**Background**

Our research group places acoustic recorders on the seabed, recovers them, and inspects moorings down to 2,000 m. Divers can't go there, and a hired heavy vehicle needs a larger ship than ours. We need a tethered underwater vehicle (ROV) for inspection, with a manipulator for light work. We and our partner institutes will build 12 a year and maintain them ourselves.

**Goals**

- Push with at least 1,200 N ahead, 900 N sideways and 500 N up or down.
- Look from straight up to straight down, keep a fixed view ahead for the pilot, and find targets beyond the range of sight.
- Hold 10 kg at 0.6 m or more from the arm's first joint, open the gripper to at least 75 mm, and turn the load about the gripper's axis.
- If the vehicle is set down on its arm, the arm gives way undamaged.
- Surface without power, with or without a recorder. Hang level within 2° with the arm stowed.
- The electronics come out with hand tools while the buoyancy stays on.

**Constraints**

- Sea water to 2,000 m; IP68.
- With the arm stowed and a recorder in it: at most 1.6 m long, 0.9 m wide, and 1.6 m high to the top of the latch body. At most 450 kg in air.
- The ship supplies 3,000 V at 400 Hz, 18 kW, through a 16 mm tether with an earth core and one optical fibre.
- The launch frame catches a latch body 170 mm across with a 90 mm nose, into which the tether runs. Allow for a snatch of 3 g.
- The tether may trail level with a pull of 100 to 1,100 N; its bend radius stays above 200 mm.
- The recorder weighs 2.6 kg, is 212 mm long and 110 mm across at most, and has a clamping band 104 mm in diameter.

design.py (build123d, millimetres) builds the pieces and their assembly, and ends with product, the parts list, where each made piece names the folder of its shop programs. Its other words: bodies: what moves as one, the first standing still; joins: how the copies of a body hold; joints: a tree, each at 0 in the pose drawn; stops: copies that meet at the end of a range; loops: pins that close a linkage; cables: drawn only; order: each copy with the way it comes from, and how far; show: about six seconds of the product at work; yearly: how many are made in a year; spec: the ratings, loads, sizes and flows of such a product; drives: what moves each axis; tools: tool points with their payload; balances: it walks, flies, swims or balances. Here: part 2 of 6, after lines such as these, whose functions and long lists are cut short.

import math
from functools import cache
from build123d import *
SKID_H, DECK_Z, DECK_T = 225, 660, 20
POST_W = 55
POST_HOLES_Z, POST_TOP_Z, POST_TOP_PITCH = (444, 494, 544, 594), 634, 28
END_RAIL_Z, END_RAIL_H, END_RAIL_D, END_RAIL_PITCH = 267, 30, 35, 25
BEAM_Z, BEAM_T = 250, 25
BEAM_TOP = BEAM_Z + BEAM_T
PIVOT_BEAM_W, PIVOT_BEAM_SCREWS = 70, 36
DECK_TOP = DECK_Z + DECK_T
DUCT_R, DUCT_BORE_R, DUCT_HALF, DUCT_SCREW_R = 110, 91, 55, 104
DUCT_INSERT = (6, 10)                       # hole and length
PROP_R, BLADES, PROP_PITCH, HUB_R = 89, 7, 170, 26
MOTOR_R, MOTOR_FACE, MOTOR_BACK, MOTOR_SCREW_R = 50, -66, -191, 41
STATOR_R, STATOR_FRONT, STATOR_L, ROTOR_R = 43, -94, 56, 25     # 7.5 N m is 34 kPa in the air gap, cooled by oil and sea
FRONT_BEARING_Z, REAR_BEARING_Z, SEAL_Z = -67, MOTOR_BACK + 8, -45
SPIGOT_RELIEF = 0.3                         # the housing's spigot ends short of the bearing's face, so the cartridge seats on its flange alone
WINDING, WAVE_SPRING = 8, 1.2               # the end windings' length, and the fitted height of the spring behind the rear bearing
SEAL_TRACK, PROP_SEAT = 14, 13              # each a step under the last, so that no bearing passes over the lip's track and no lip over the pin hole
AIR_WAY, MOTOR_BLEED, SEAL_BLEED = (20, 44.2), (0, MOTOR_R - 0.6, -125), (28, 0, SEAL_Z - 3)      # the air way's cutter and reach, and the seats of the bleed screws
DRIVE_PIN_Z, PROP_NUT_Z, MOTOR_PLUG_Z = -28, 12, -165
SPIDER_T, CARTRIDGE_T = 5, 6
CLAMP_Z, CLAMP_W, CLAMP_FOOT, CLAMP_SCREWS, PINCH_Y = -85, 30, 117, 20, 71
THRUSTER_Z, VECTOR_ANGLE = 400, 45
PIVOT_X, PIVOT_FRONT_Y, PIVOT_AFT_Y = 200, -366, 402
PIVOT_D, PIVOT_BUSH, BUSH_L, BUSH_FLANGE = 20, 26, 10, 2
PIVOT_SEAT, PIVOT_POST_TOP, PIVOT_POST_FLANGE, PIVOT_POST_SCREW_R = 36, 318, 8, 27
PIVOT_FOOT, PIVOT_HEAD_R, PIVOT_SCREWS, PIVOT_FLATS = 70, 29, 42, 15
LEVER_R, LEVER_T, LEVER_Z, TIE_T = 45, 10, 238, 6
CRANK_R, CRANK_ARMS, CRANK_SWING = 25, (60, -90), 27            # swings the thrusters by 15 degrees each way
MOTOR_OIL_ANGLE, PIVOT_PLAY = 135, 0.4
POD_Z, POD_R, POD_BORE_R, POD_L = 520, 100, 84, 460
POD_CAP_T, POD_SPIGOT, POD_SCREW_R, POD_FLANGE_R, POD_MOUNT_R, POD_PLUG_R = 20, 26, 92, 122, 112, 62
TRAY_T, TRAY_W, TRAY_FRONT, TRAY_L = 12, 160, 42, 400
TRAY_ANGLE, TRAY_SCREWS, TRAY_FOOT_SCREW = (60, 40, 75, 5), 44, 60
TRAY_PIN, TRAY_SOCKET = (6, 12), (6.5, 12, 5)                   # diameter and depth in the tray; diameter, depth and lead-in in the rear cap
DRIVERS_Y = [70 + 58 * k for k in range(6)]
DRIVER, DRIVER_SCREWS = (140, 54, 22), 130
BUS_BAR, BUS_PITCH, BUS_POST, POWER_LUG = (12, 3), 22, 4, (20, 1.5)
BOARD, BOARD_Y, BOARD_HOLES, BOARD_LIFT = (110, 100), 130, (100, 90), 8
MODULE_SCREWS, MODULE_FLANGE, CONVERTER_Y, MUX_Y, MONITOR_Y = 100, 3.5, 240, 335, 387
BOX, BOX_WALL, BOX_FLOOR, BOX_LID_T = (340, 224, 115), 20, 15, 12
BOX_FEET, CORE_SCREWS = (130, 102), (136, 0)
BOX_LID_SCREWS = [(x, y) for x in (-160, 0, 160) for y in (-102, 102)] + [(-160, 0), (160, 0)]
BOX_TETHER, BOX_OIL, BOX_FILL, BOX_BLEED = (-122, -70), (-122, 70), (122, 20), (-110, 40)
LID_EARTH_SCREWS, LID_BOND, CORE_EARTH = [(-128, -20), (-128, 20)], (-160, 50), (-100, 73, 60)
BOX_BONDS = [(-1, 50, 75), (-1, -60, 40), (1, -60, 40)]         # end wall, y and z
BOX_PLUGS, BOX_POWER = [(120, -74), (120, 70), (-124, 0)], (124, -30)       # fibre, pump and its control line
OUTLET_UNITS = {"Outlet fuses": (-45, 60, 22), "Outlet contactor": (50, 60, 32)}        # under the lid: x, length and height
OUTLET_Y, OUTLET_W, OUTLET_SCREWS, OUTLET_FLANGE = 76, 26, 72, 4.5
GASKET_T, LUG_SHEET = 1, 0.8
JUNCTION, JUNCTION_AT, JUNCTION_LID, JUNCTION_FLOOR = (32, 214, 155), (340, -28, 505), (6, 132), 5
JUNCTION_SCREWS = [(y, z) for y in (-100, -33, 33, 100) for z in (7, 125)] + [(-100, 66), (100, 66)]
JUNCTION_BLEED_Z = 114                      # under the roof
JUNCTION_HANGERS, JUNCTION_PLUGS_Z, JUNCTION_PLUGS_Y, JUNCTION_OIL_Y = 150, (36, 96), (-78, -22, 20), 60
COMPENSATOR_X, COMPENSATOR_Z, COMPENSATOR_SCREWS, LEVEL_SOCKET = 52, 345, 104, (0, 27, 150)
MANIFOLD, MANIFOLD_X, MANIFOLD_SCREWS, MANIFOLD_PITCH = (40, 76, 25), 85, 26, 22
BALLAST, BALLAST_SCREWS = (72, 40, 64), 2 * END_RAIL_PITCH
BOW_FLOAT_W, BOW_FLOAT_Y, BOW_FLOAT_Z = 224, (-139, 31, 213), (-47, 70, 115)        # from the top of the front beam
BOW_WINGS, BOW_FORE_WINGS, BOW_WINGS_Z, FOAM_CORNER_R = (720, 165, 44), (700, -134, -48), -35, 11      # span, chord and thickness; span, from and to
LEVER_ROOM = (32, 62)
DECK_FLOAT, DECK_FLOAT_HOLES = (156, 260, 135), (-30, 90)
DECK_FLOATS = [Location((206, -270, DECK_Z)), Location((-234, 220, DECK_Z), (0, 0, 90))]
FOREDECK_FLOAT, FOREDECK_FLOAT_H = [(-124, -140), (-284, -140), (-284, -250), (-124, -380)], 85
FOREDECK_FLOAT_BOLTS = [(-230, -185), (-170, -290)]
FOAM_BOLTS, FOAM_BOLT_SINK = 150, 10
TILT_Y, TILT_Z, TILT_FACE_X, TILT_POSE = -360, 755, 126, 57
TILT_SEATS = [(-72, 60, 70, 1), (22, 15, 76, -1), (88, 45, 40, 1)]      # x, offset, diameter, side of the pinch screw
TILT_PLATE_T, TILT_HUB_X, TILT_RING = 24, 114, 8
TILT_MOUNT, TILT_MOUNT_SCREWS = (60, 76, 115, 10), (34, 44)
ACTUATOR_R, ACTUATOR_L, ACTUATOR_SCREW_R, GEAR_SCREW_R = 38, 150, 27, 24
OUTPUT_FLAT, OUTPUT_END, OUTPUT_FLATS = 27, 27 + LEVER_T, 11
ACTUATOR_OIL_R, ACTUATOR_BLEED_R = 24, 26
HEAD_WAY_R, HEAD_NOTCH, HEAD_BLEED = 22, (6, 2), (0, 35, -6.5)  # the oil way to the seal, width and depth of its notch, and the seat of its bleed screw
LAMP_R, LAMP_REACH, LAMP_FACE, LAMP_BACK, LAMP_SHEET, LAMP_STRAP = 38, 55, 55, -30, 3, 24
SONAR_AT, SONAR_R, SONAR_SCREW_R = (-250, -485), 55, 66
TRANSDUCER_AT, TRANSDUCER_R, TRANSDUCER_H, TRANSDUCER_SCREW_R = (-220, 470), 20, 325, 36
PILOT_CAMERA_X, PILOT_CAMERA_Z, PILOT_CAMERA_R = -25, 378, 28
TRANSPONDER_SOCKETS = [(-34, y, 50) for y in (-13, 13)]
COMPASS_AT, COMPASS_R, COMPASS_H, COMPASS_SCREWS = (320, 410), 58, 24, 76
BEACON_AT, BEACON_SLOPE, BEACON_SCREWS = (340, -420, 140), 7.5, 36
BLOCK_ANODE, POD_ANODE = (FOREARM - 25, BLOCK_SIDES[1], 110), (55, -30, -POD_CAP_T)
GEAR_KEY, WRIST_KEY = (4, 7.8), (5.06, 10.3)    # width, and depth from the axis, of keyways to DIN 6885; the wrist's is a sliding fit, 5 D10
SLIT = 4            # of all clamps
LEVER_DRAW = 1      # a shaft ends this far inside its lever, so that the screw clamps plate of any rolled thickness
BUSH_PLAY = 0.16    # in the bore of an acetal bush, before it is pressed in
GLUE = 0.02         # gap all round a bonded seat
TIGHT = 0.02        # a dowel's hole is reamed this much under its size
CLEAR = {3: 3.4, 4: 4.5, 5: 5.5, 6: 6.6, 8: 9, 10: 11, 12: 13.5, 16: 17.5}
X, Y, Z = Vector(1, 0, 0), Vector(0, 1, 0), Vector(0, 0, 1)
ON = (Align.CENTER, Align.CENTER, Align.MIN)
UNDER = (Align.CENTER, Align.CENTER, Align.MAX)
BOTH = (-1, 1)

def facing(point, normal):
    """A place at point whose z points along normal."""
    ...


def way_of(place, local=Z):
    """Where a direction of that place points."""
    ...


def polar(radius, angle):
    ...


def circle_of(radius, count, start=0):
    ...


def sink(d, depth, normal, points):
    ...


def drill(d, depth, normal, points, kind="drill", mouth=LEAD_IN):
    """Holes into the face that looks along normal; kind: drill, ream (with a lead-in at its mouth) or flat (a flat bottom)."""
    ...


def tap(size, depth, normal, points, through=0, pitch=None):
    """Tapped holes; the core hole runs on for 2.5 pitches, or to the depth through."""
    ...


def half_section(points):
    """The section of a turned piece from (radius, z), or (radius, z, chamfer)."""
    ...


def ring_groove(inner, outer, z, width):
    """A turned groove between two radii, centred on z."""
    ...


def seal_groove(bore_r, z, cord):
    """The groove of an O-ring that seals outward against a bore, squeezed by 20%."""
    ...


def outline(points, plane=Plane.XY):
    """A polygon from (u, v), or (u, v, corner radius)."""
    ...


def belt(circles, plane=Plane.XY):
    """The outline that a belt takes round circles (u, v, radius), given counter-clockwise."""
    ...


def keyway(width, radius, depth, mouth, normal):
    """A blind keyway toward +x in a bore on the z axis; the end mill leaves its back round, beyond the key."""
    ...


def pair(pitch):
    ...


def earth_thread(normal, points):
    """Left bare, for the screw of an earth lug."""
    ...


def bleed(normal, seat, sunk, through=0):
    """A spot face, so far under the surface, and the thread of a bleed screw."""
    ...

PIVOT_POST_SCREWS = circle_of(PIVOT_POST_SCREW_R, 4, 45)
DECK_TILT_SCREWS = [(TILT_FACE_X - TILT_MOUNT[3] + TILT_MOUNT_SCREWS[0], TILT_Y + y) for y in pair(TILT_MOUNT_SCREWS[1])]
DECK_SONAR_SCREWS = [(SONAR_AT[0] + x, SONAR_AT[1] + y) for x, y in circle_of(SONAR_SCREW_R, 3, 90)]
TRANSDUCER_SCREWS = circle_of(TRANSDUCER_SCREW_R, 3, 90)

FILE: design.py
def cable_tie(y, z, radius):
    """Through a hole of the front rail, and round what lies on its top."""
    half, low, top = END_RAIL_D / 2, 3.8, END_RAIL_H / 2
    loop_of = lambda r: belt([(half, low, r), (half, top, r), (y, z, radius + r), (-half, top, r), (-half, low, r)], Plane.YZ)
    with BuildPart() as tie:
        extrude(loop_of(1.3), 2.4, both=True)
        extrude(loop_of(0.1), 2.4, both=True, mode=Mode.SUBTRACT)
        with Locations((0, half + 1, top - 4)):
            Box(7.5, 5, 7, align=(Align.CENTER, Align.MIN, Align.CENTER))
    return tie.part


def make_anode():
    with BuildPart() as anode:
        Box(16, 34, 80, align=(Align.MAX, Align.CENTER, Align.CENTER))
        chamfer(anode.faces().sort_by(Axis.X)[0].edges(), 4)
        sink(8, 16, X, [(0, 0, z) for z in pair(POST_HOLES_Z[3] - POST_HOLES_Z[2])])
    return anode.part


def make_stud_anode():
    with BuildPart() as anode:
        add(hexagon_head(6, 9, 22, 12))
        chamfer(anode.faces().sort_by(Axis.Z)[-1].edges(), 2)
    return anode.part


def make_ballast():
    """Hangs by y = 0 on the inside of the aft rail, in any of its holes."""
    with BuildPart() as block:
        Box(*BALLAST, align=(Align.CENTER, Align.MAX, Align.CENTER))
        chamfer(block.faces().sort_by(Axis.Y)[0].edges(), 4)
        sink(8, 18, Y, [(x, 0, 0) for x in pair(BALLAST_SCREWS)])
    return block.part


def make_bow_float():
    """Rides on the front beam, under the bow thrusters' motors and the way of the pod; its wings lie before and behind the beam, between the ducts and the tie rods."""
    (front, step, back), (keel, low, high), slot = BOW_FLOAT_Y, BOW_FLOAT_Z, PIVOT_BEAM_W / 2 + 1
    (span, chord, thick), (fore_span, start, end), root = BOW_WINGS, BOW_FORE_WINGS, BOW_FLOAT_W / 2
    inner, outer, floor = PIVOT_X - LEVER_ROOM[0], PIVOT_X + LEVER_ROOM[0], -LEVER_ROOM[1]
    notch = [(outer, end), (outer, floor, FOAM_CORNER_R), (inner, floor, FOAM_CORNER_R), (inner, end)]
    wings = ([(root, slot), (root, back - chord, FOAM_CORNER_R), (span / 2, back - chord), (span / 2, back)],
             [(root, front), (root + 20, start), (fore_span / 2, start), (fore_span / 2, end), *notch, (root, end, FOAM_CORNER_R), (root, -slot)])
    with BuildPart() as block:
        extrude(outline([(front, keel), (-slot, keel), (-slot, 0), (slot, 0), (slot, keel), (back, keel), (back, high), (step, high), (step, low), (front, low)], Plane.YZ), BOW_FLOAT_W / 2, both=True)
        for wing in wings:
            extrude(outline(wing + [(-p[0], *p[1:]) for p in wing[::-1]], Plane.XY.offset(BOW_WINGS_Z)), thick, dir=Z)
        drill(CLEAR[8], low, Z, [(x, 0, low) for x in pair(FOAM_BOLTS)])
    return block.part


def make_deck_float():
    """Hangs under the deck by z = 0."""
    with BuildPart() as block:
        Box(*DECK_FLOAT, align=UNDER)
        drill(11, DECK_FLOAT[2], Z, [(0, y, 0) for y in DECK_FLOAT_HOLES])
        drill(20, 8, Z, [Vector(x, y, DECK_Z) - DECK_FLOATS[0].position for x, y in DECK_TILT_SCREWS], "flat")       # for the heads of the tilt unit's screws
    return block.part


def make_foredeck_float():
    """Hangs under the deck by z = 0, to starboard of the camera well."""
    with BuildPart() as block:
        extrude(outline(FOREDECK_FLOAT), FOREDECK_FLOAT_H, dir=-Z)
        drill(CLEAR[8], FOREDECK_FLOAT_H, Z, [(x, y, 0) for x, y in FOREDECK_FLOAT_BOLTS])
    return block.part


# ---------------------------------------------------------------- thruster: z runs through the duct toward the propeller

MOTOR_SCREWS = circle_of(MOTOR_SCREW_R, 4, 45)
DUCT_SCREWS = circle_of(DUCT_SCREW_R, 4, 45)
DOME_THREAD, DOME_SEAL_R, DOME_ROOM = (MOTOR_BACK + 9, MOTOR_BACK + 17), 45.5, MOTOR_BACK - 20
MOTOR_OIL = Rot(0, 0, MOTOR_OIL_ANGLE) * Location(Plane((MOTOR_R, 0, MOTOR_PLUG_Z), x_dir=Y - Z, z_dir=X))


def make_duct():
    with BuildPart() as duct:
        with BuildSketch(Plane.XZ):
            with BuildLine():
                Polyline((98, -DUCT_HALF), (DUCT_R - 1, -DUCT_HALF), (DUCT_R, 1 - DUCT_HALF), (DUCT_R, 14 - DUCT_HALF))
                ThreePointArc((DUCT_R, 14 - DUCT_HALF), (DUCT_R - 3, 0), (DUCT_R, DUCT_HALF - 14))
                Polyline((DUCT_R, DUCT_HALF - 14), (DUCT_R, DUCT_HALF - 3), (DUCT_R - 3, DUCT_HALF), (98, DUCT_HALF))
                TangentArc((DUCT_BORE_R, 24), (98, DUCT_HALF), tangent=(0, 1))
                Line((DUCT_BORE_R, 24), (DUCT_BORE_R, -24))
                TangentArc((DUCT_BORE_R, -24), (98, -DUCT_HALF), tangent=(0, -1))
            make_face()
        revolve(axis=Axis.Z)
        drill(DUCT_INSERT[0], 17, -Z, [(x, y, -DUCT_HALF) for x, y in DUCT_SCREWS])
    return duct.part


def make_spider():
    with BuildPart() as spider:
        with BuildSketch() as plan:
            Circle(MOTOR_R)
            for angle in (45, -45):
                Rectangle(2 * DUCT_SCREW_R, 7, rotation=angle)
            with Locations(*DUCT_SCREWS):
                Circle(6.5)
            fillet(plan.vertices().filter_by(lambda v: abs(math.hypot(v.X, v.Y) - MOTOR_R) < 0.1 and abs(v.Y) > 1), 4)
            Circle(32.2, mode=Mode.SUBTRACT)
        extrude(amount=SPIDER_T)
        drill(CLEAR[5], SPIDER_T, Z, [(x, y, SPIDER_T) for x, y in MOTOR_SCREWS + DUCT_SCREWS])
    return spider.part


def blade_section(radius, chord, thick):
    plane = Plane((radius, 0, 0), x_dir=Y, z_dir=X).rotated((math.degrees(math.atan(PROP_PITCH / (2 * math.pi * radius))), 0, 0))
    with BuildSketch(Plane((radius, 0, -2), x_dir=plane.x_dir, z_dir=X)) as section:
        with BuildLine():
            nose = 0.6
            ThreePointArc((-chord / 2, nose), (0, thick / 2), (chord / 2, nose))
            Line((chord / 2, nose), (chord / 2, -nose))
            ThreePointArc((chord / 2, -nose), (0, -thick / 2), (-chord / 2, -nose))
            Line((-chord / 2, -nose), (-chord / 2, nose))
        make_face()
    return section.sketch


def make_propeller():
    with BuildPart() as blade:
        loft([blade_section(*row) for row in ((20, 28, 8), (42, 38, 6.5), (66, 54, 4.5), (PROP_R + 2, 66, 3))])
        Cylinder(PROP_R, 80, mode=Mode.INTERSECT)
    with BuildPart() as propeller:
        revolve(half_section([(0, -35), (HUB_R, -35, 1), (HUB_R, 18), (HUB_R - 3, 27), (HUB_R - 9, 33), (0, 33)]), Axis.Z)
        with PolarLocations(0, BLADES):
            add(blade.part)
        sink(PROP_SEAT + 0.3, 70, Z, [(0, 0, 34)])
        sink(26, 34 - PROP_NUT_Z, Z, [(0, 0, 34)])
        with Locations((0, 0, DRIVE_PIN_Z + 2.5)):     # slot for the drive pin
            Box(31, 5.3, 12, align=UNDER, mode=Mode.SUBTRACT)
    return propeller.part


def make_motor_housing():
    nose, rear = FRONT_BEARING_Z + 11 - SPIGOT_RELIEF, DOME_THREAD[1] + 2
    with BuildPart() as housing:
        revolve(half_section([(17.495, nose, 0.5), (24.95, nose, 0.8), (24.95, MOTOR_FACE), (MOTOR_R, MOTOR_FACE, 0.5), (MOTOR_R, MOTOR_BACK, 0.8), (DOME_SEAL_R, MOTOR_BACK, 0.8),
                              (DOME_SEAL_R, DOME_THREAD[0] - 1), (45, DOME_THREAD[0] - 1), (45, rear), (STATOR_R + GLUE, rear, 0.8), (STATOR_R + GLUE, STATOR_FRONT), (40, STATOR_FRONT), (40, STATOR_FRONT + 10),
                              (14.5, STATOR_FRONT + 10), (14.5, FRONT_BEARING_Z), (17.495, FRONT_BEARING_Z)]), Axis.Z)    # inside
        seal_groove(25, MOTOR_FACE + 5, 2)
        tap(5, 11, Z, [(x, y, MOTOR_FACE) for x, y in MOTOR_SCREWS])
        with Locations((0, MOTOR_R - 1, MOTOR_PLUG_Z)):
            Box(30, 5, 20, align=(Align.CENTER, Align.MIN, Align.CENTER), mode=Mode.SUBTRACT)
        tap(12, 8, Y, [(0, MOTOR_R - 1, MOTOR_PLUG_Z)], through=8, pitch=1.25)
        tap(6, 8, way_of(MOTOR_OIL), [MOTOR_OIL.position], through=8)      # oil from the compensator
        drill(6, 2, X, [(MOTOR_R, 0, CLAMP_Z)])     # seat of the clamp's set screw
        with Locations((0, AIR_WAY[1] - AIR_WAY[0] / 2, rear)):     # in a level thruster, air from both ends of the stator rises along here to the bleed
            Cylinder(AIR_WAY[0] / 2, STATOR_FRONT + 10 - rear, align=ON, mode=Mode.SUBTRACT)
        bleed(Y, MOTOR_BLEED, MOTOR_R - MOTOR_BLEED[1], through=6)
    return housing.part


def make_motor_dome():
    tip, flat = MOTOR_BACK - MOTOR_R + 1, math.sqrt(MOTOR_R ** 2 - (MOTOR_R - 1) ** 2)
    seat = REAR_BEARING_Z - WAVE_SPRING     # the rear bearing floats in it
    with BuildPart() as dome:
        with BuildSketch(Plane.XZ):
            with BuildLine():
                Polyline((flat, tip), (0, tip), (0, DOME_ROOM), (13, DOME_ROOM), (13, seat), (16.01, seat), (16.01, DOME_THREAD[1] - 0.5), (16.5, DOME_THREAD[1]), (44, DOME_THREAD[1]),
                         (45, DOME_THREAD[1] - 1), (45, DOME_THREAD[0] - 1), (DOME_SEAL_R - 0.05, DOME_THREAD[0] - 1.5), (DOME_SEAL_R - 0.05, MOTOR_BACK), (MOTOR_R, MOTOR_BACK))     # inside
                TangentArc((MOTOR_R, MOTOR_BACK), (flat, tip), tangent=(0, -1))
            make_face()
        revolve(axis=Axis.Z)
        seal_groove(DOME_SEAL_R, MOTOR_BACK + 3.5, 2)
        ring_groove(43.8, 46, DOME_THREAD[0] + 0.5, 3)      # thread relief
        tap(6, 12, -Z, [(0, 0, tip)], through=30)           # oil filler
        for s in BOTH:
            drill(4, 4, s * X, [(s * MOTOR_R, 0, MOTOR_BACK - 4)])      # for a hook spanner
    return dome.part


def make_seal_cartridge():
    top, nose = MOTOR_FACE + CARTRIDGE_T, FRONT_BEARING_Z + 11
    with BuildPart() as cartridge:
        revolve(half_section([(25, MOTOR_FACE, 0.8), (MOTOR_R, MOTOR_FACE, 0.5), (MOTOR_R, top, 0.5), (32, top), (32, top + 8), (HUB_R, SEAL_Z + 7), (13, SEAL_Z + 7, 0.5), (13, SEAL_Z), (8, SEAL_Z),
                              (8, nose + 5), (14.5, nose + 5), (14.5, nose), (25, nose)]), Axis.Z)
        drill(CLEAR[5], CARTRIDGE_T, Z, [(x, y, top) for x, y in MOTOR_SCREWS])
        bleed(X, SEAL_BLEED, 4)     # from right behind the seal, the highest place in a vertical thruster
        drill(3, SEAL_BLEED[0] - SEAL_TRACK / 2, X, [SEAL_BLEED])
    return cartridge.part


def make_motor_shaft():
    """The seal's track is plunge ground and hard chromed."""
    shoulder, end, track, seat = REAR_BEARING_Z + 9, PROP_NUT_Z + 16, SEAL_TRACK / 2, PROP_SEAT / 2
    with BuildPart() as shaft:
        revolve(half_section([(0, REAR_BEARING_Z), (7.505, REAR_BEARING_Z, 0.8), (7.505, shoulder), (10 - GLUE, shoulder, 0.5), (10 - GLUE, FRONT_BEARING_Z, 0.5), (7.505, FRONT_BEARING_Z), (7.505, SEAL_Z - 6.5),
                              (track, SEAL_Z - 5), (track, -36.5), (seat, -35), (seat, PROP_NUT_Z - 0.5, 0.5), (5, PROP_NUT_Z - 0.5), (5, end, 1), (0, end)]), Axis.Z)
        ring_groove(6, 8, FRONT_BEARING_Z + 11.7, 1.4)
        ring_groove(4, 6, PROP_NUT_Z + 1, 3)
        drill(5 - TIGHT, PROP_SEAT, X, [(seat, 0, DRIVE_PIN_Z)], "ream", mouth=0)
    return shaft.part


def make_stator():
    back = STATOR_FRONT - STATOR_L
    with BuildPart() as stator:
        revolve(half_section([(ROTOR_R + 0.7, back), (29, back), (29, back - WINDING, 2), (38.5, back - WINDING, 2), (38.5, back), (STATOR_R, back), (STATOR_R, STATOR_FRONT), (38.5, STATOR_FRONT),
                              (38.5, STATOR_FRONT + WINDING, 2), (29, STATOR_FRONT + WINDING, 2), (29, STATOR_FRONT), (ROTOR_R + 0.7, STATOR_FRONT)]), Axis.Z)
    return stator.part


def make_rotor():
    return sleeve(20, 2 * ROTOR_R, STATOR_L)


def pinch_clamp(x, y, side, across, depth):
    """Slits the ears of a clamp that stand at (x, y), and gives them their screw."""
    with Locations((x, y - side * 4, 0)):
        Box(SLIT, 40, depth, mode=Mode.SUBTRACT)
    ear = (across - SLIT) / 2
    drill(CLEAR[6], ear, X, [(x + across / 2, y, 0)])
    tap(6, ear, -X, [(x - across / 2, y, 0)], through=ear)


def motor_clamp(foot, half, size, depth, pitch):
    """Its foot lies toward -y, and takes two screws of this size."""
    with BuildPart() as clamp:
        with BuildSketch() as plan:
            Circle(MOTOR_R + 10)
            add(outline([(-half, -foot), (half, -foot), (half, 0), (15, 0), (15, PINCH_Y + 8), (-15, PINCH_Y + 8), (-15, 0), (-half, 0)]))
            fillet(plan.vertices().filter_by(lambda v: abs(math.hypot(v.X, v.Y) - MOTOR_R - 10) < 0.1 and abs(v.Y) > 1), 7)
            Circle(MOTOR_R, mode=Mode.SUBTRACT)
        extrude(amount=CLAMP_W / 2, both=True)
        pinch_clamp(0, PINCH_Y, 1, 30, CLAMP_W)
        tap(size, depth, -Y, [(x, -foot, 0) for x in pair(pitch)])
        tap(6, 11, X, [(MOTOR_R + 10, 0, 0)], through=11)      # clocks the housing
    return clamp.part


def make_thruster_clamp():
    return motor_clamp(CLAMP_FOOT, 20, 8, 20, CLAMP_SCREWS)


def make_pivot_clamp():
    return motor_clamp(PIVOT_FOOT, PIVOT_HEAD_R, 6, 15, PIVOT_SCREWS)


# ---------------------------------------------------------------- vectoring

# A thrust of 390 N bears on bushes 58 apart with 970 and 580 N: at a friction of 0.2 the four pivots ask 7 N m of the crank
PIVOT_L, PIVOT_NECK = THRUSTER_Z - PIVOT_FOOT - LEVER_Z, PIVOT_POST_TOP + BUSH_FLANGE + PIVOT_PLAY - LEVER_Z
PIVOT_SINK = 6.2
PIVOTS = {"port bow": (PIVOT_X, PIVOT_FRONT_Y, VECTOR_ANGLE), "starboard bow": (-PIVOT_X, PIVOT_FRONT_Y, 180 - VECTOR_ANGLE),
          "port stern": (PIVOT_X, PIVOT_AFT_Y, -VECTOR_ANGLE), "starboard stern": (-PIVOT_X, PIVOT_AFT_Y, VECTOR_ANGLE - 180)}      # x, y, heading of the jet
LEVER_PINS = [polar(LEVER_R, a) for a in (-VECTOR_ANGLE, VECTOR_ANGLE)]
CRANK_PINS = [polar(CRANK_R, a) for a in CRANK_ARMS]        # to port and to starboard


def make_pivot_post():
    """Stands in the beam by its spigot; z = 0 is the beam's top."""
    top, spigot, flange = PIVOT_POST_TOP - BEAM_TOP, PIVOT_SEAT / 2 - 0.025, PIVOT_POST_SCREW_R + 7
    with BuildPart() as post:
        revolve(half_section([(PIVOT_BUSH / 2, -BEAM_T, 0.5), (spigot, -BEAM_T, 1), (spigot, 0), (flange, 0), (flange, PIVOT_POST_FLANGE, 0.5), (PIVOT_SEAT / 2, PIVOT_POST_FLANGE),
                              (PIVOT_SEAT / 2, top, 1), (PIVOT_BUSH / 2, top, 0.5)]), Axis.Z)
        drill(CLEAR[6], PIVOT_POST_FLANGE, -Z, [(x, y, 0) for x, y in PIVOT_POST_SCREWS])
    return post.part


def make_pivot():
    """z = 0 is the underside of its lever."""
    journal = PIVOT_D / 2 - 0.03
    with BuildPart() as pivot:
        revolve(half_section([(0, LEVER_DRAW), (journal, LEVER_DRAW, 1), (journal, PIVOT_NECK), (PIVOT_HEAD_R, PIVOT_NECK, 0.5), (PIVOT_HEAD_R, PIVOT_L, 0.5), (0, PIVOT_L)]), Axis.Z)
        with Locations(*[(s * (PIVOT_FLATS / 2 + 2), 0, 0) for s in BOTH]):
            Box(4, PIVOT_D, LEVER_T, align=ON, mode=Mode.SUBTRACT)
        tap(8, 17, -Z, [(0, 0, LEVER_DRAW)])
        screws = [(0, y, PIVOT_NECK) for y in pair(PIVOT_SCREWS)]
        drill(CLEAR[6], PIVOT_L - PIVOT_NECK, -Z, screws)
        drill(11, PIVOT_SINK, -Z, screws, "flat")
    return pivot.part


def flanged_bush(bore, outside, flange, length):
    """The flange lies on z = 0, shut in by the joint. The seat is 0.09 tight, and the bore closes by as much when it is pressed in."""
    inner, outer = (bore + BUSH_PLAY) / 2, (outside + 0.09) / 2
    with BuildPart() as bush:
        revolve(half_section([(inner, -length), (outer, -length, 0.6), (outer, 0), (flange / 2, 0), (flange / 2, BUSH_FLANGE, 0.8), (inner, BUSH_FLANGE, 0.5)]), Axis.Z)
    return bush.part


def make_pivot_bush():
    return flanged_bush(PIVOT_D, PIVOT_BUSH, 31, BUSH_L)


def double_d(d, flats):
    """The hole for a shaft with two flats."""
    with BuildSketch() as hole:
        Circle(d / 2 + 0.1)
        Rectangle(flats + 0.2, d + 1, mode=Mode.INTERSECT)
    return hole.sketch


def make_pivot_lever():
    with BuildPart() as lever:
        extrude(belt([(0, 0, 21), (*LEVER_PINS[0], 9), (*LEVER_PINS[1], 9)]), LEVER_T)
        extrude(double_d(PIVOT_D, PIVOT_FLATS), LEVER_T, mode=Mode.SUBTRACT)
        tap(6, LEVER_T, Z, [(x, y, LEVER_T) for x, y in LEVER_PINS], through=LEVER_T)
    return lever.part


def make_vector_crank():
    with BuildPart() as crank:
        extrude(belt([(*CRANK_PINS[0], 9), (0, 0, 18), (*CRANK_PINS[1], 9), (0, 0, 18)]), LEVER_T)
        extrude(double_d(SEAL_TRACK, OUTPUT_FLATS), LEVER_T, mode=Mode.SUBTRACT)
        tap(6, LEVER_T, Z, [(x, y, LEVER_T) for x, y in CRANK_PINS], through=LEVER_T)
    return crank.part


def tie_rod(length, width=20):
    with BuildPart() as rod:
        with BuildSketch():
            SlotCenterToCenter(length, width)
        extrude(amount=TIE_T)
        drill(10, TIE_T, Z, [(x, 0, TIE_T) for x in pair(length)], "ream")
    return rod.part


def make_long_tie():
    return tie_rod(math.hypot(PIVOT_AFT_Y - PIVOT_FRONT_Y, 2 * LEVER_R), 24)


def make_crossed_tie():
    return tie_rod(math.dist(CRANK_PINS[0], (PIVOT_X, -LEVER_R)))


def make_parallel_tie():
    return tie_rod(math.dist(CRANK_PINS[1], (-PIVOT_X, -LEVER_R)))


# ---------------------------------------------------------------- rotary actuator for tilt and vectoring: it is mounted by z = 0, and its output points up

ACTUATOR_SCREWS = circle_of(ACTUATOR_SCREW_R, 4, 45)
GEAR_SCREWS = circle_of(GEAR_SCREW_R, 3, 30)
HEAD_FLANGE, HEAD_BACK, HEAD_SEAT = -14, -32, -9
COLLAR, SOCKET_FLOOR, COLLAR_END, GEAR_FACE = HEAD_SEAT - 18, -29.5, -46, -47


def make_actuator_head():
    """The can's oil passes under the gearmotor's flange and beside the bearings to the back of the seal, which so bears only the compensator's overpressure."""
    width, deep = HEAD_NOTCH
    with BuildPart() as head:
        revolve(half_section([(13, 3, 0.5), (17, 3, 0.5), (17, 0), (ACTUATOR_R, 0, 0.5), (ACTUATOR_R, HEAD_FLANGE), (32.95, HEAD_FLANGE), (32.95, HEAD_FLANGE - 8, 0.5), (32, HEAD_FLANGE - 8),
                              (32, HEAD_BACK, 1), (15.995, HEAD_BACK, 0.5), (15.995, HEAD_SEAT), (13, HEAD_SEAT)]), Axis.Z)
        seal_groove(33, HEAD_FLANGE - 4, 2)
        ring_groove(30.8, 33, HEAD_FLANGE - 9.5, 3)
        tap(6, 12, Z, [(x, y, 0) for x, y in ACTUATOR_SCREWS])
        tap(4, 8, -Z, [(x, y, HEAD_BACK) for x, y in GEAR_SCREWS])
        with BuildSketch(Plane.XY.offset(HEAD_BACK)):
            SlotCenterPoint((0, ACTUATOR_R), (0, HEAD_WAY_R), width)
        extrude(amount=deep, mode=Mode.SUBTRACT)
        drill(4, HEAD_BLEED[2] + 2 - HEAD_BACK - deep, -Z, [(0, HEAD_WAY_R, HEAD_BACK + deep)])
        bleed(Y, HEAD_BLEED, ACTUATOR_R - HEAD_BLEED[1])
        drill(3, HEAD_BLEED[1] - 12, Y, [HEAD_BLEED])
    return head.part


def make_actuator_can():
    with BuildPart() as can:
        revolve(half_section([(0, -ACTUATOR_L), (ACTUATOR_R, -ACTUATOR_L, 2), (ACTUATOR_R, HEAD_FLANGE), (33, HEAD_FLANGE, 0.8), (33, HEAD_FLANGE - 9), (32, HEAD_FLANGE - 9), (32, HEAD_BACK - 4),
                              (30, HEAD_BACK - 4), (30, 12 - ACTUATOR_L), (0, 12 - ACTUATOR_L)]), Axis.Z)
        tap(12, 12, -Z, [(0, 0, -ACTUATOR_L)], through=12, pitch=1.25)
        tap(6, 12, -Z, [(ACTUATOR_OIL_R, 0, -ACTUATOR_L), (0, ACTUATOR_BLEED_R, -ACTUATOR_L)], through=12)      # oil from the compensator, and the bleed, which lies highest
        drill(5, 5, -Z, [(x, y, -ACTUATOR_L) for x, y in circle_of(29, 2, 135)])        # for a pin spanner
    return can.part


def make_output_shaft():
    """Beyond the bearings it steps down to the seal's track, which is plunge ground and hard chromed."""
    track, end = SEAL_TRACK / 2, OUTPUT_END - LEVER_DRAW
    with BuildPart() as shaft:
        revolve(half_section([(0, SOCKET_FLOOR), (6.025, SOCKET_FLOOR), (6.025, COLLAR_END), (12.5, COLLAR_END, 0.5), (12.5, COLLAR - 1), (10, COLLAR - 1), (10, COLLAR), (7.505, COLLAR),
                              (7.505, HEAD_SEAT), (track, HEAD_SEAT + 1.5), (track, end, 0.8), (0, end)]), Axis.Z)
        with Locations(*[(s * (OUTPUT_FLATS / 2 + 2), 0, OUTPUT_FLAT) for s in BOTH]):
            Box(4, 16, LEVER_T, align=ON, mode=Mode.SUBTRACT)
        keyway(*GEAR_KEY, SOCKET_FLOOR - COLLAR_END, COLLAR_END, -Z)       # for the gearmotor's key DIN 6885 4 x 4
        tap(6, 13, Z, [(0, 0, end)])
    return shaft.part


def make_gearmotor():
    with BuildPart() as case:
        revolve(half_section([(0, -128), (19.5, -128, 2), (19.5, HEAD_BACK - 6), (29, HEAD_BACK - 6), (29, HEAD_BACK), (15.95, HEAD_BACK), (15.95, COLLAR), (13.5, COLLAR),
                              (13.5, GEAR_FACE), (6.02, GEAR_FACE), (6.02, -60), (0, -60)]), Axis.Z)
        sink(CLEAR[4], 6, Z, [(x, y, HEAD_BACK) for x, y in GEAR_SCREWS])
    return case.part


def make_gearmotor_output():
    with BuildPart() as output:
        with Locations((0, 0, -60)):
            Cylinder(6, 30, align=ON)
        with Locations((5.5, 0, COLLAR_END)):
            Box(4, 3.96, 15, align=ON)
    return output.part


# ---------------------------------------------------------------- cameras, lamps, sonar

def make_tilt_mount():
    """Origin at its heel, under the tilt axis."""
    foot, width, height, thick = TILT_MOUNT
    axis = TILT_Z - DECK_TOP
    with BuildPart() as mount:
        extrude(outline([(0, 0), (foot, 0), (foot, thick), (thick, thick), (thick, height), (0, height)], Plane.XZ), width / 2, both=True)
        drill(34.2, thick, -X, [(0, 0, axis)], "flat")
        screws = [(0, y, axis + z) for y, z in ACTUATOR_SCREWS]
        drill(CLEAR[6], thick, -X, screws)
        drill(11, 4, -X, screws, "flat")
        tap(8, thick, -Z, [(TILT_MOUNT_SCREWS[0], y, 0) for y in pair(TILT_MOUNT_SCREWS[1])], through=thick)
    return mount.part


def pinch_y(offset, d, side):
    return offset + side * (d / 2 + TILT_RING + 9)


def make_tilt_bracket():
    """x is the tilt axis, z the line of sight."""
    with BuildPart() as bracket:
        with BuildSketch(mode=Mode.PRIVATE) as plan:
            add(outline([(-72, 20), (22, -14), (TILT_HUB_X, -14, 4), (TILT_HUB_X, 45), (88, 55), (22, 55), (-72, 70)]))
            for x, y, d, side in TILT_SEATS:
                with Locations((x, y)):
                    Circle(d / 2 + TILT_RING - (2 if d < 50 else 0))
                ear = pinch_y(y, d, side) + side * 7
                add(outline([(x - 12, y), (x + 12, y), (x + 12, ear), (x - 12, ear)][::side]))
        extrude(rounded_inside(plan.sketch, 5.5), TILT_PLATE_T / 2, both=True)
        for x, y, d, side in TILT_SEATS:
            sink(d + 0.04, TILT_PLATE_T, Z, [(x, y, TILT_PLATE_T / 2)])
            pinch_clamp(x, pinch_y(y, d, side), side, 24, TILT_PLATE_T)
        drill(SEAL_TRACK + 0.05, TILT_HUB_X - TILT_FACE_X + OUTPUT_END + 2, X, [(TILT_HUB_X, 0, 0)], "ream")
        tap(6, 8, -Y, [(TILT_FACE_X - OUTPUT_FLAT - 4, -14, 0)], through=8)
    return bracket.part


def rounded_inside(sketch, radius):
    """The sketch with its inside corners rounded, as an end mill leaves them."""
    face = sketch.faces()[0]
    wire = face.outer_wire()
    corners = [v for v in wire.vertices() if sum(face.is_inside(Vector(v) + Vector(p)) for p in circle_of(0.2, 24, 1)) > 13]
    return face.fillet_2d(radius, corners)


def make_zoom_camera():
    with BuildPart() as camera:
        revolve(half_section([(0, -80), (23, -80, 2), (23, -34), (35, -24), (35, 86), (0, 86)]), Axis.Z)
        for z in (60, 72):
            ring_groove(34, 36, z, 2)
        sink(12, 10, -Z, [(0, 0, -80)])
    return camera.part


def make_camera_hood():
    with BuildPart() as hood:
        revolve(half_section([(0, 86), (38, 86), (43, 100), (43, 125, 1), (38, 125), (30, 104), (0, 104)]), Axis.Z)
    return hood.part


def make_mono_camera():
    with BuildPart() as camera:
        revolve(half_section([(0, -45), (20, -45, 2), (20, 50, 1), (15, 50), (14, 47), (0, 47)]), Axis.Z)
        sink(12, 10, -Z, [(0, 0, -45)])
    return camera.part


def make_lamp():
    """z is the beam; the pivot screws lie on y."""
    with BuildPart() as lamp:
        revolve(half_section([(0, LAMP_BACK), (LAMP_R, LAMP_BACK, 5), (LAMP_R, 18), (46, 22), (46, LAMP_FACE, 3), (36, LAMP_FACE), (34, LAMP_FACE - 4), (34, LAMP_FACE - 10), (0, LAMP_FACE - 10)]), Axis.Z)
        for z in (30, 38):
            ring_groove(44, 47, z, 3)
        for s in BOTH:
            sink(6, 12, s * Y, [(0, s * LAMP_R, 0)])
        sink(12, 10, -Z, [(0, 0, LAMP_BACK)])
    return lamp.part


def make_lamp_glass():
    with BuildPart() as glass:
        with Locations((0, 0, LAMP_FACE - 10)):
            Cylinder(34, 6, align=ON)
    return glass.part


def make_lamp_bracket():
    """A stirrup round the lamp's pivot; its back lies at x = LAMP_REACH."""
    inner, outer = LAMP_R, LAMP_R + LAMP_SHEET
    back = LAMP_REACH - LAMP_SHEET
    with BuildPart() as bracket:
        extrude(outline([(0, -outer), (LAMP_REACH, -outer, 2 * LAMP_SHEET), (LAMP_REACH, outer, 2 * LAMP_SHEET), (0, outer), (0, inner), (back, inner, LAMP_SHEET), (back, -inner, LAMP_SHEET), (0, -inner)]), LAMP_STRAP / 2, both=True)
        for s in BOTH:
            with Locations(facing((0, s * outer, 0), s * Y)):
                Cylinder(LAMP_STRAP / 2, LAMP_SHEET, align=UNDER)
            sink(CLEAR[6], LAMP_SHEET, s * Y, [(0, s * outer, 0)])
        sink(CLEAR[8], LAMP_SHEET, X, [(LAMP_REACH, 0, 0)])
    return bracket.part


def make_sonar():
    """z = 0 is the deck's underside."""
    with BuildPart() as sonar:
        revolve(half_section([(0, -105), (36, -105, 3), (36, -72), (SONAR_R + 5, -72, 5), (SONAR_R + 5, -20), (SONAR_R, -20), (SONAR_R, -8), (SONAR_SCREW_R + 7, -8), (SONAR_SCREW_R + 7, 0), (SONAR_R, 0), (SONAR_R, 140), (0, 140)]), Axis.Z)
        with Locations((0, 0, -46)), PolarLocations(SONAR_R + 5, 18):
            Box(4, 6, 40, mode=Mode.SUBTRACT)
        sink(CLEAR[6], 8, Z, [(x - SONAR_AT[0], y - SONAR_AT[1], 0) for x, y in DECK_SONAR_SCREWS])
        sink(12, 10, -Z, [(0, 0, -105)])
    return sonar.part


def make_sonar_head():
    with BuildPart() as head:
        revolve(half_section([(0, 140), (SONAR_R, 140), (SONAR_R, 200, 4), (0, 200)]), Axis.Z)
    return head.part

def make_pilot_camera():
    """z is the line of sight, and its foot lies toward -y."""
    with BuildPart() as camera:
        revolve(half_section([(0, -30), (PILOT_CAMERA_R, -30, 3), (PILOT_CAMERA_R, 38, 2), (21, 38), (20, 35), (0, 35)]), Axis.Z)
        with Locations((0, -PILOT_CAMERA_R - 4, 0)):
            Box(64, 22, 24, align=(Align.CENTER, Align.MIN, Align.CENTER))
        sink(8, 14, -Y, [(0, -PILOT_CAMERA_R - 4, 0)])
        sink(12, 10, -Z, [(0, 0, -30)])
    return camera.part


CAMERA_POST_L = PILOT_CAMERA_Z - PILOT_CAMERA_R - 4 - END_RAIL_Z - END_RAIL_H / 2
CAMERA_STUD = END_RAIL_H + 12     # a nut under the rail locks the camera where it is aimed


def make_camera_post():
    with BuildPart() as post:
        revolve(half_section([(0, -CAMERA_STUD), (4, -CAMERA_STUD, 0.8), (4, 0), (16, 0, 0.5), (16, 8, 1), (12, 8), (12, CAMERA_POST_L, 0.5), (4, CAMERA_POST_L), (4, CAMERA_POST_L + 12, 0.8), (0, CAMERA_POST_L + 12)]), Axis.Z)
        ring_groove(3.1, 4.5, CAMERA_POST_L + 1.25, 2.5)
    return post.part


def make_transponder():
    """The transponder's electronics hang on the inside of a post by x = 0."""
    with BuildPart() as case:
        Box(62, POST_W, 100, align=(Align.MAX, Align.CENTER, Align.CENTER))
        fillet(case.edges().filter_by(Axis.Z), 8)
        sink(8, 14, X, [(0, 0, z) for z in pair(POST_HOLES_Z[2] - POST_HOLES_Z[1])])
        sink(12, 10, Z, TRANSPONDER_SOCKETS)
    return case.part


def make_transducer():
    """The transponder's remote head stands through the float on its stem, 70 above the top, where it hears the ship. z = 0 is the deck's underside."""
    rim = TRANSDUCER_SCREW_R + 8
    with BuildPart() as head:
        revolve(half_section([(0, -8), (rim, -8, 1), (rim, 0), (TRANSDUCER_R, 0), (TRANSDUCER_R, TRANSDUCER_H), (0, TRANSDUCER_H)]), Axis.Z)
        fillet(head.edges().sort_by(Axis.Z)[-1], TRANSDUCER_R - 4)
        ring_groove(TRANSDUCER_R - 1, TRANSDUCER_R + 1, TRANSDUCER_H - 50, 2)
        sink(CLEAR[6], 8, Z, [(x, y, 0) for x, y in TRANSDUCER_SCREWS])
        sink(12, 10, -Z, [(0, 0, -8)])
    return head.part


def make_compass():
    """Hangs under the deck at the stern, far from the transformer."""
    with BuildPart() as compass:
        revolve(half_section([(0, -COMPASS_H), (COMPASS_R - 12, -COMPASS_H), (COMPASS_R, -8), (COMPASS_R, 0), (0, 0)]), Axis.Z)
        sink(8, 14, Z, [(0, y, 0) for y in pair(COMPASS_SCREWS)])
        sink(12, 10, -Z, [(0, 0, -COMPASS_H)])
    return compass.part


def make_beacon():
    """Lies along x on one flat foot, with its whip toward the camera well."""
    with BuildPart() as beacon:
        with BuildSketch(Plane.XY.offset(12)):
            with BuildLine():
                Polyline((-48, 0), (-48, 3), (24, 12))
                ThreePointArc((24, 12), (33, 8), (36, 0))
                Line((36, 0), (-48, 0))
            make_face()
        revolve(axis=Axis((0, 0, 12), X))
        with Locations((-4, 0, 0)):
            Box(28, 50, 3, align=ON)
        with Locations(facing((-48, 0, 12), -X)):
            Cylinder(2.5, 48, align=ON)
        sink(7, 3, -Z, [(-4, y, 0) for y in pair(BEACON_SCREWS)])
    return beacon.part


# ---------------------------------------------------------------- electronics pod: z runs aft from the front lift plate, y is up

POD_SCREWS = circle_of(POD_SCREW_R, 6)
POD_PLUGS, POD_POWER = circle_of(POD_PLUG_R, 12, 15) + [(-32, -12), (0, 0), (32, -12)], (0, -34)
REAR_PLUGS = [polar(POD_PLUG_R, angle) for angle in (160, 125, 55)]     # the pump's contactor, and the level of each compensator
POD_SEALS = (8, 18)
TRAY_SCREW_Y, POD_EARTH, TRAY_BOND, TRAY_EARTH, LEAK_PROBE = 24, (-24, -42), (24, -42), (46, 62), (0, -74)


def make_pod_tube():
    with BuildPart() as tube:
        revolve(half_section([(POD_BORE_R, 0, 1), (POD_R, 0, 0.5), (POD_R, POD_L, 1), (POD_BORE_R, POD_L, 1), (POD_BORE_R, POD_L - 32), (POD_BORE_R - 2, POD_L - 36), (POD_BORE_R - 2, 36), (POD_BORE_R, 32)]), Axis.Z)
        tap(6, 13, -Z, [(x, y, 0) for x, y in POD_SCREWS])
        tap(6, 13, Z, [(x, y, POD_L) for x, y in POD_SCREWS])
    return tube.part


def pod_cap(radius):
    revolve(half_section([(0, -POD_CAP_T), (radius, -POD_CAP_T, 1.5), (radius, 0, 0.5), (POD_BORE_R - 0.04, 0), (POD_BORE_R - 0.04, POD_SPIGOT, 1), (0, POD_SPIGOT)]), Axis.Z)
    for z in POD_SEALS:
        seal_groove(POD_BORE_R, z, 3)
    drill(CLEAR[6], POD_CAP_T, -Z, [(x, y, -POD_CAP_T) for x, y in POD_SCREWS])
    tap(6, POD_CAP_T, -Z, [(x, y, -POD_CAP_T) for x, y in circle_of(POD_SCREW_R, 3, 30)], through=POD_CAP_T)     # three M6 x 50 jack the cap off the tube


def make_pod_front_cap():
    with BuildPart() as cap:
        pod_cap(POD_FLANGE_R)
        drill(CLEAR[8], POD_CAP_T, -Z, [(x, y, -POD_CAP_T) for x, y in circle_of(POD_MOUNT_R, 4, 45)])
        tap(12, STUD + 5, -Z, [(x, y, -POD_CAP_T) for x, y in POD_PLUGS], through=POD_CAP_T + POD_SPIGOT, pitch=1.25)
        tap(20, POWER_STUD + 14, -Z, [(*POD_POWER, -POD_CAP_T)], through=POD_CAP_T + POD_SPIGOT, pitch=1.5)
        earth_thread(Z, [(*POD_EARTH, POD_SPIGOT), (*TRAY_BOND, POD_SPIGOT)])
        tap(6, 14, Z, [(x, TRAY_SCREW_Y, POD_SPIGOT) for x in pair(TRAY_SCREWS)])
    return cap.part


def make_pod_rear_cap():
    with BuildPart() as cap:
        pod_cap(POD_R)
        tap(12, 14, -Z, [(0, y, -POD_CAP_T) for y in pair(80)], through=POD_CAP_T + POD_SPIGOT, pitch=1.25)     # depth sensor, vacuum port
        tap(12, 14, -Z, [(x, y, -POD_CAP_T) for x, y in REAR_PLUGS], through=POD_CAP_T + POD_SPIGOT, pitch=1.25)
        tap(6, 11, -Z, [POD_ANODE])
        drill(*TRAY_SOCKET[:2], Z, [(0, 0, POD_SPIGOT)], "ream", mouth=TRAY_SOCKET[2])      # picks up the pin in the tray's tail as the cap goes in, and carries it
    return cap.part


BOARD_SCREWS = [(x, BOARD_Y + y) for x in (0, *pair(BOARD_HOLES[0])) for y in pair(BOARD_HOLES[1])]


def make_tray():
    """The slide-out chassis: a cold plate, whose edges give the heat of drivers and converter to the tube. z = 0 is the front cap's inner face."""
    top = TRAY_T / 2
    with BuildPart() as tray:
        with Locations((0, 0, TRAY_FRONT)):
            Box(TRAY_W, TRAY_T, TRAY_L - TRAY_FRONT, align=ON)
        drill(CLEAR[4], TRAY_T, Y, [(x, top, z) for x in pair(DRIVER_SCREWS) for z in DRIVERS_Y])
        tap(3, 8, Y, [(x, top, z) for x, z in BOARD_SCREWS], through=TRAY_T)
        tap(4, TRAY_T, Y, [(x, top, z) for x in pair(MODULE_SCREWS) for z in (CONVERTER_Y, MUX_Y, MONITOR_Y)], through=TRAY_T)
        earth_thread(Y, [(TRAY_EARTH[0], top, TRAY_EARTH[1])])
        tap(6, TRAY_T, Y, [(x, top, TRAY_FOOT_SCREW) for x in pair(TRAY_SCREWS)], through=TRAY_T)
        drill(TRAY_PIN[0] - TIGHT, TRAY_PIN[1], Z, [(0, 0, TRAY_L)], "ream")
    return tray.part


def make_tray_angle():
    width, height, foot, thick = TRAY_ANGLE
    top = TRAY_T / 2
    with BuildPart() as angle:
        extrude(outline([(top, 0), (top + height, 0), (top + height, thick), (top + thick, thick), (top + thick, foot), (top, foot)], Plane.YZ), width / 2, both=True)
        drill(CLEAR[6], thick, -Z, [(x, TRAY_SCREW_Y, 0) for x in pair(TRAY_SCREWS)])
        drill(CLEAR[6], thick, -Y, [(x, top, TRAY_FOOT_SCREW) for x in pair(TRAY_SCREWS)])
    return angle.part


def make_gap_pad():
    """As it sits between the tray's edge and the tube, squeezed from 2.5 to 2."""
    with BuildPart() as pad:
        with BuildSketch(Plane.XY.offset(TRAY_FRONT)):
            Circle(POD_BORE_R - 2)
            with Locations((TRAY_W / 2, 0)):
                Rectangle(5, TRAY_T, align=(Align.MIN, Align.CENTER), mode=Mode.INTERSECT)
        extrude(amount=350)
    return pad.part


def make_earth_lug():
    with BuildPart() as lug:
        extrude(belt([(0, 0, 4), (11, 0, 2)]), LUG_SHEET)
        sink(4.3, LUG_SHEET, -Z, [(0, 0, 0)])
    return lug.part


def make_power_lug():
    length, thick = POWER_LUG
    with BuildPart() as lug:
        extrude(belt([(0, 0, 5), (length - 3, 0, 3)]), thick)
        sink(4.3, thick, -Z, [(0, 0, 0)])
    return lug.part


def make_bus_bar():
    """One pole of the 320 V supply, screwed to a terminal of each driver: 1.5 A a mm2 at peak."""
    width, thick = BUS_BAR
    with BuildPart() as bar:
        with Locations((0, DRIVERS_Y[0] - 8, 0)):
            Box(width, DRIVERS_Y[-1] - DRIVERS_Y[0] + 16, thick, align=(Align.CENTER, Align.MIN, Align.MIN))
        drill(CLEAR[4], thick, Z, [(0, y, thick) for y in DRIVERS_Y])
    return bar.part


def make_control_board():
    with BuildPart() as board:
        Box(*BOARD, 1.6, align=ON)
        sink(3.2, 1.6, -Z, [(x, y - BOARD_Y, 0) for x, y in BOARD_SCREWS])
    return board.part


def make_board_pillar():
    with BuildPart() as pillar:
        with BuildSketch():
            RegularPolygon(2.75, 6, major_radius=False)
        extrude(amount=BOARD_LIFT)
        Cylinder(1.5, 6, align=UNDER)
        sink(3, 6.5, Z, [(0, 0, BOARD_LIFT)])
    return pillar.part


def make_thruster_driver():
    with BuildPart() as driver:
        Box(*DRIVER, align=UNDER)
        with Locations(*[(x, 0, -DRIVER[2]) for x in pair(BUS_PITCH)]):       # insulated terminals
            Cylinder(6, BUS_POST, align=UNDER)
        sink(4, 10, Z, [(x, 0, 0) for x in pair(DRIVER_SCREWS)])
        sink(4, 9, -Z, [(x, 0, -DRIVER[2] - BUS_POST) for x in pair(BUS_PITCH)])
    return driver.part


def flanged_module(width, length, height):
    with BuildPart() as module:
        Box(width, length, height, align=ON)
        Box(MODULE_SCREWS + 12, length, MODULE_FLANGE, align=ON)
        sink(CLEAR[4], MODULE_FLANGE, -Z, [(x, 0, 0) for x in pair(MODULE_SCREWS)])
    return module.part


def make_converter():
    return flanged_module(88, 100, 40)


def make_multiplexer():
    return flanged_module(88, 76, 30)


def make_insulation_monitor():
    return flanged_module(88, 24, 24)


def make_depth_sensor():
    with BuildPart() as sensor:
        Cylinder(11, 40, align=ON)
        Cylinder(6, 9, align=UNDER)
    return sensor.part


def make_vacuum_plug():
    return hexagon_head(12, 9, 17, 6)


def make_fill_valve():
    with BuildPart() as valve:
        add(hexagon_head(6, 5, 12, 8))
        revolve(half_section([(0, 8), (5, 8), (5, 22, 1), (0, 22)]), Axis.Z)
    return valve.part


# ---------------------------------------------------------------- transformer box and junction box

def make_transformer_box():
    length, width, height = BOX
    with BuildPart() as box:
        with BuildSketch():
            RectangleRounded(length, width, 10)
        extrude(amount=height)
        with BuildSketch(Plane.XY.offset(BOX_FLOOR)):
            RectangleRounded(length - 2 * BOX_WALL, width - 2 * BOX_WALL, 18)
        extrude(amount=height, mode=Mode.SUBTRACT)
        tap(6, 14, Z, [(x, y, height) for x, y in BOX_LID_SCREWS])
        tap(8, 18, -Z, [(sx * BOX_FEET[0], sy * BOX_FEET[1], 0) for sx in BOTH for sy in BOTH])
        tap(6, 10, Z, [(s * CORE_SCREWS[0], 0, BOX_FLOOR) for s in BOTH], through=BOX_FLOOR - 3)     # short core holes: the floor under the drill's point keeps the sea out
        for s, y, z in BOX_BONDS:
            earth_thread(s * X, [(s * length / 2, y, z)])
    return box.part


def make_transformer_gasket():
    with BuildPart() as gasket:
        with BuildSketch():
            RectangleRounded(BOX[0], BOX[1], 10)
            RectangleRounded(BOX[0] - 2 * BOX_WALL, BOX[1] - 2 * BOX_WALL, 18, mode=Mode.SUBTRACT)
        extrude(amount=GASKET_T)
        sink(CLEAR[6], GASKET_T, -Z, [(x, y, 0) for x, y in BOX_LID_SCREWS])
    return gasket.part


def make_transformer_lid():
    with BuildPart() as lid:
        with BuildSketch():
            RectangleRounded(BOX[0], BOX[1], 10)
        extrude(amount=BOX_LID_T)
        drill(CLEAR[6], BOX_LID_T, Z, [(x, y, BOX_LID_T) for x, y in BOX_LID_SCREWS])
        tap(24, BOX_LID_T, Z, [(*BOX_TETHER, BOX_LID_T)], through=BOX_LID_T, pitch=1.5)
        tap(12, BOX_LID_T, Z, [(x, y, BOX_LID_T) for x, y in BOX_PLUGS], through=BOX_LID_T, pitch=1.25)
        tap(20, BOX_LID_T, Z, [(*BOX_POWER, BOX_LID_T)], through=BOX_LID_T, pitch=1.5)
        earth_thread(-Z, [(x, y, 0) for x, y in LID_EARTH_SCREWS])
        earth_thread(Z, [(*LID_BOND, BOX_LID_T)])
        tap(4, 7, -Z, [(x + dx, OUTLET_Y, 0) for x, _, _ in OUTLET_UNITS.values() for dx in pair(OUTLET_SCREWS)])
        tap(6, BOX_LID_T, Z, [(x, y, BOX_LID_T) for x, y in (BOX_OIL, BOX_FILL, BOX_BLEED)], through=BOX_LID_T)
    return lid.part


def make_transformer():
    with BuildPart() as core:
        Box(2 * CORE_SCREWS[0] + 20, 150, 4, align=ON)
        with Locations((0, 0, 4)):
            Box(256, 170, 56, align=ON)
        with BuildSketch(Plane.XY.offset(4)):
            with GridLocations(78, 0, 3, 1):
                RectangleRounded(66, 120, 14)
        extrude(amount=88)
        sink(CLEAR[6], 4, -Z, [(s * CORE_SCREWS[0], 0, 0) for s in BOTH])
        sink(4, 8, Z, [CORE_EARTH])
    return core.part


def outlet_unit(name):
    _, length, height = OUTLET_UNITS[name]
    with BuildPart() as unit:
        Box(length, OUTLET_W, height, align=ON)
        Box(OUTLET_SCREWS + 12, OUTLET_W, OUTLET_FLANGE, align=ON)
        sink(CLEAR[4], OUTLET_FLANGE, -Z, [(x, 0, 0) for x in pair(OUTLET_SCREWS)])
    return unit.part


def make_junction_box():
    """The lid lies toward +x; the thick top wall takes the screws from the deck."""
    depth, length, height = JUNCTION
    with BuildPart() as box:
        Box(depth, length, height, align=(Align.MIN, Align.CENTER, Align.MIN))
        extrude(junction_opening(JUNCTION_FLOOR), depth, mode=Mode.SUBTRACT)
        tap(4, 11, X, [(depth, y, z) for y, z in JUNCTION_SCREWS])
        tap(8, 16, Z, [(depth / 2, y, height) for y in pair(JUNCTION_HANGERS)])
        for s in BOTH:
            tap(12, 14, s * Y, [(depth / 2 + 2, s * length / 2, z) for z in JUNCTION_PLUGS_Z], through=14, pitch=1.25)
        tap(12, 14, -Z, [(depth / 2 + 2, y, 0) for y in JUNCTION_PLUGS_Y], through=14, pitch=1.25)
        tap(6, 14, -Z, [(depth / 2 + 2, JUNCTION_OIL_Y, 0)], through=14)     # oil from the compensator
        tap(6, 12, Y, [(depth / 2 + 2, length / 2, JUNCTION_BLEED_Z)], through=21)
    return box.part


def junction_opening(x):
    with BuildSketch(Plane.YZ.offset(x)) as opening:
        with Locations((0, JUNCTION_LID[1] / 2)):
            RectangleRounded(JUNCTION[1] - 28, JUNCTION_LID[1] - 28, 7)
    return opening.sketch


def junction_cover(thick):
    Box(thick, JUNCTION[1], JUNCTION_LID[1], align=(Align.MIN, Align.CENTER, Align.MIN))
    drill(CLEAR[4], thick, X, [(thick, y, z) for y, z in JUNCTION_SCREWS])


def make_junction_gasket():
    with BuildPart() as gasket:
        junction_cover(GASKET_T)
        extrude(junction_opening(0), GASKET_T, mode=Mode.SUBTRACT)
    return gasket.part


def make_junction_lid():
    with BuildPart() as lid:
        junction_cover(JUNCTION_LID[0])
    return lid.part


def make_compensator():
    with BuildPart() as compensator:
        revolve(half_section([(0, 0), (44, 0), (44, 150, 6), (14, 150), (14, 170, 2), (0, 170)]), Axis.Z)
        with BuildSketch():
            SlotCenterToCenter(COMPENSATOR_SCREWS, 22, rotation=90)
        extrude(amount=8)
        sink(CLEAR[8], 8, -Z, [(0, y, 0) for y in pair(COMPENSATOR_SCREWS)])
        sink(6, 8, Z, [(0, 0, 170)])
        sink(12, 10, Z, [LEVEL_SOCKET])
    return compensator.part


MANIFOLD_ROW = [MANIFOLD_PITCH * k for k in (-1, 0, 1)]
MANIFOLD_OUTLETS = [((s * MANIFOLD[0] / 2, y, MANIFOLD[2] / 2), s * X) for s in BOTH for y in MANIFOLD_ROW] + [((0, y, MANIFOLD[2]), Z) for y in MANIFOLD_ROW]
MANIFOLD_FEET = [(x, s * MANIFOLD_PITCH / 2) for x, s in zip(pair(MANIFOLD_SCREWS), BOTH)]


def make_manifold():
    """Shares the oil of one compensator among thrusters, actuators and junction box."""
    width, length, height = MANIFOLD
    with BuildPart() as block:
        Box(*MANIFOLD, align=ON)
        tap(6, 10, Y, [(0, length / 2, height / 2)], through=length / 2 + MANIFOLD_PITCH + 4)
        tap(6, 8, -Y, [(0, -length / 2, height / 2)], through=14)      # the filler
        for point, normal in MANIFOLD_OUTLETS:
            tap(6, 7, normal, [point], through=width / 2 if normal.X else height - 8)
        drill(CLEAR[6], height, Z, [(x, y, height) for x, y in MANIFOLD_FEET])
    return block.part
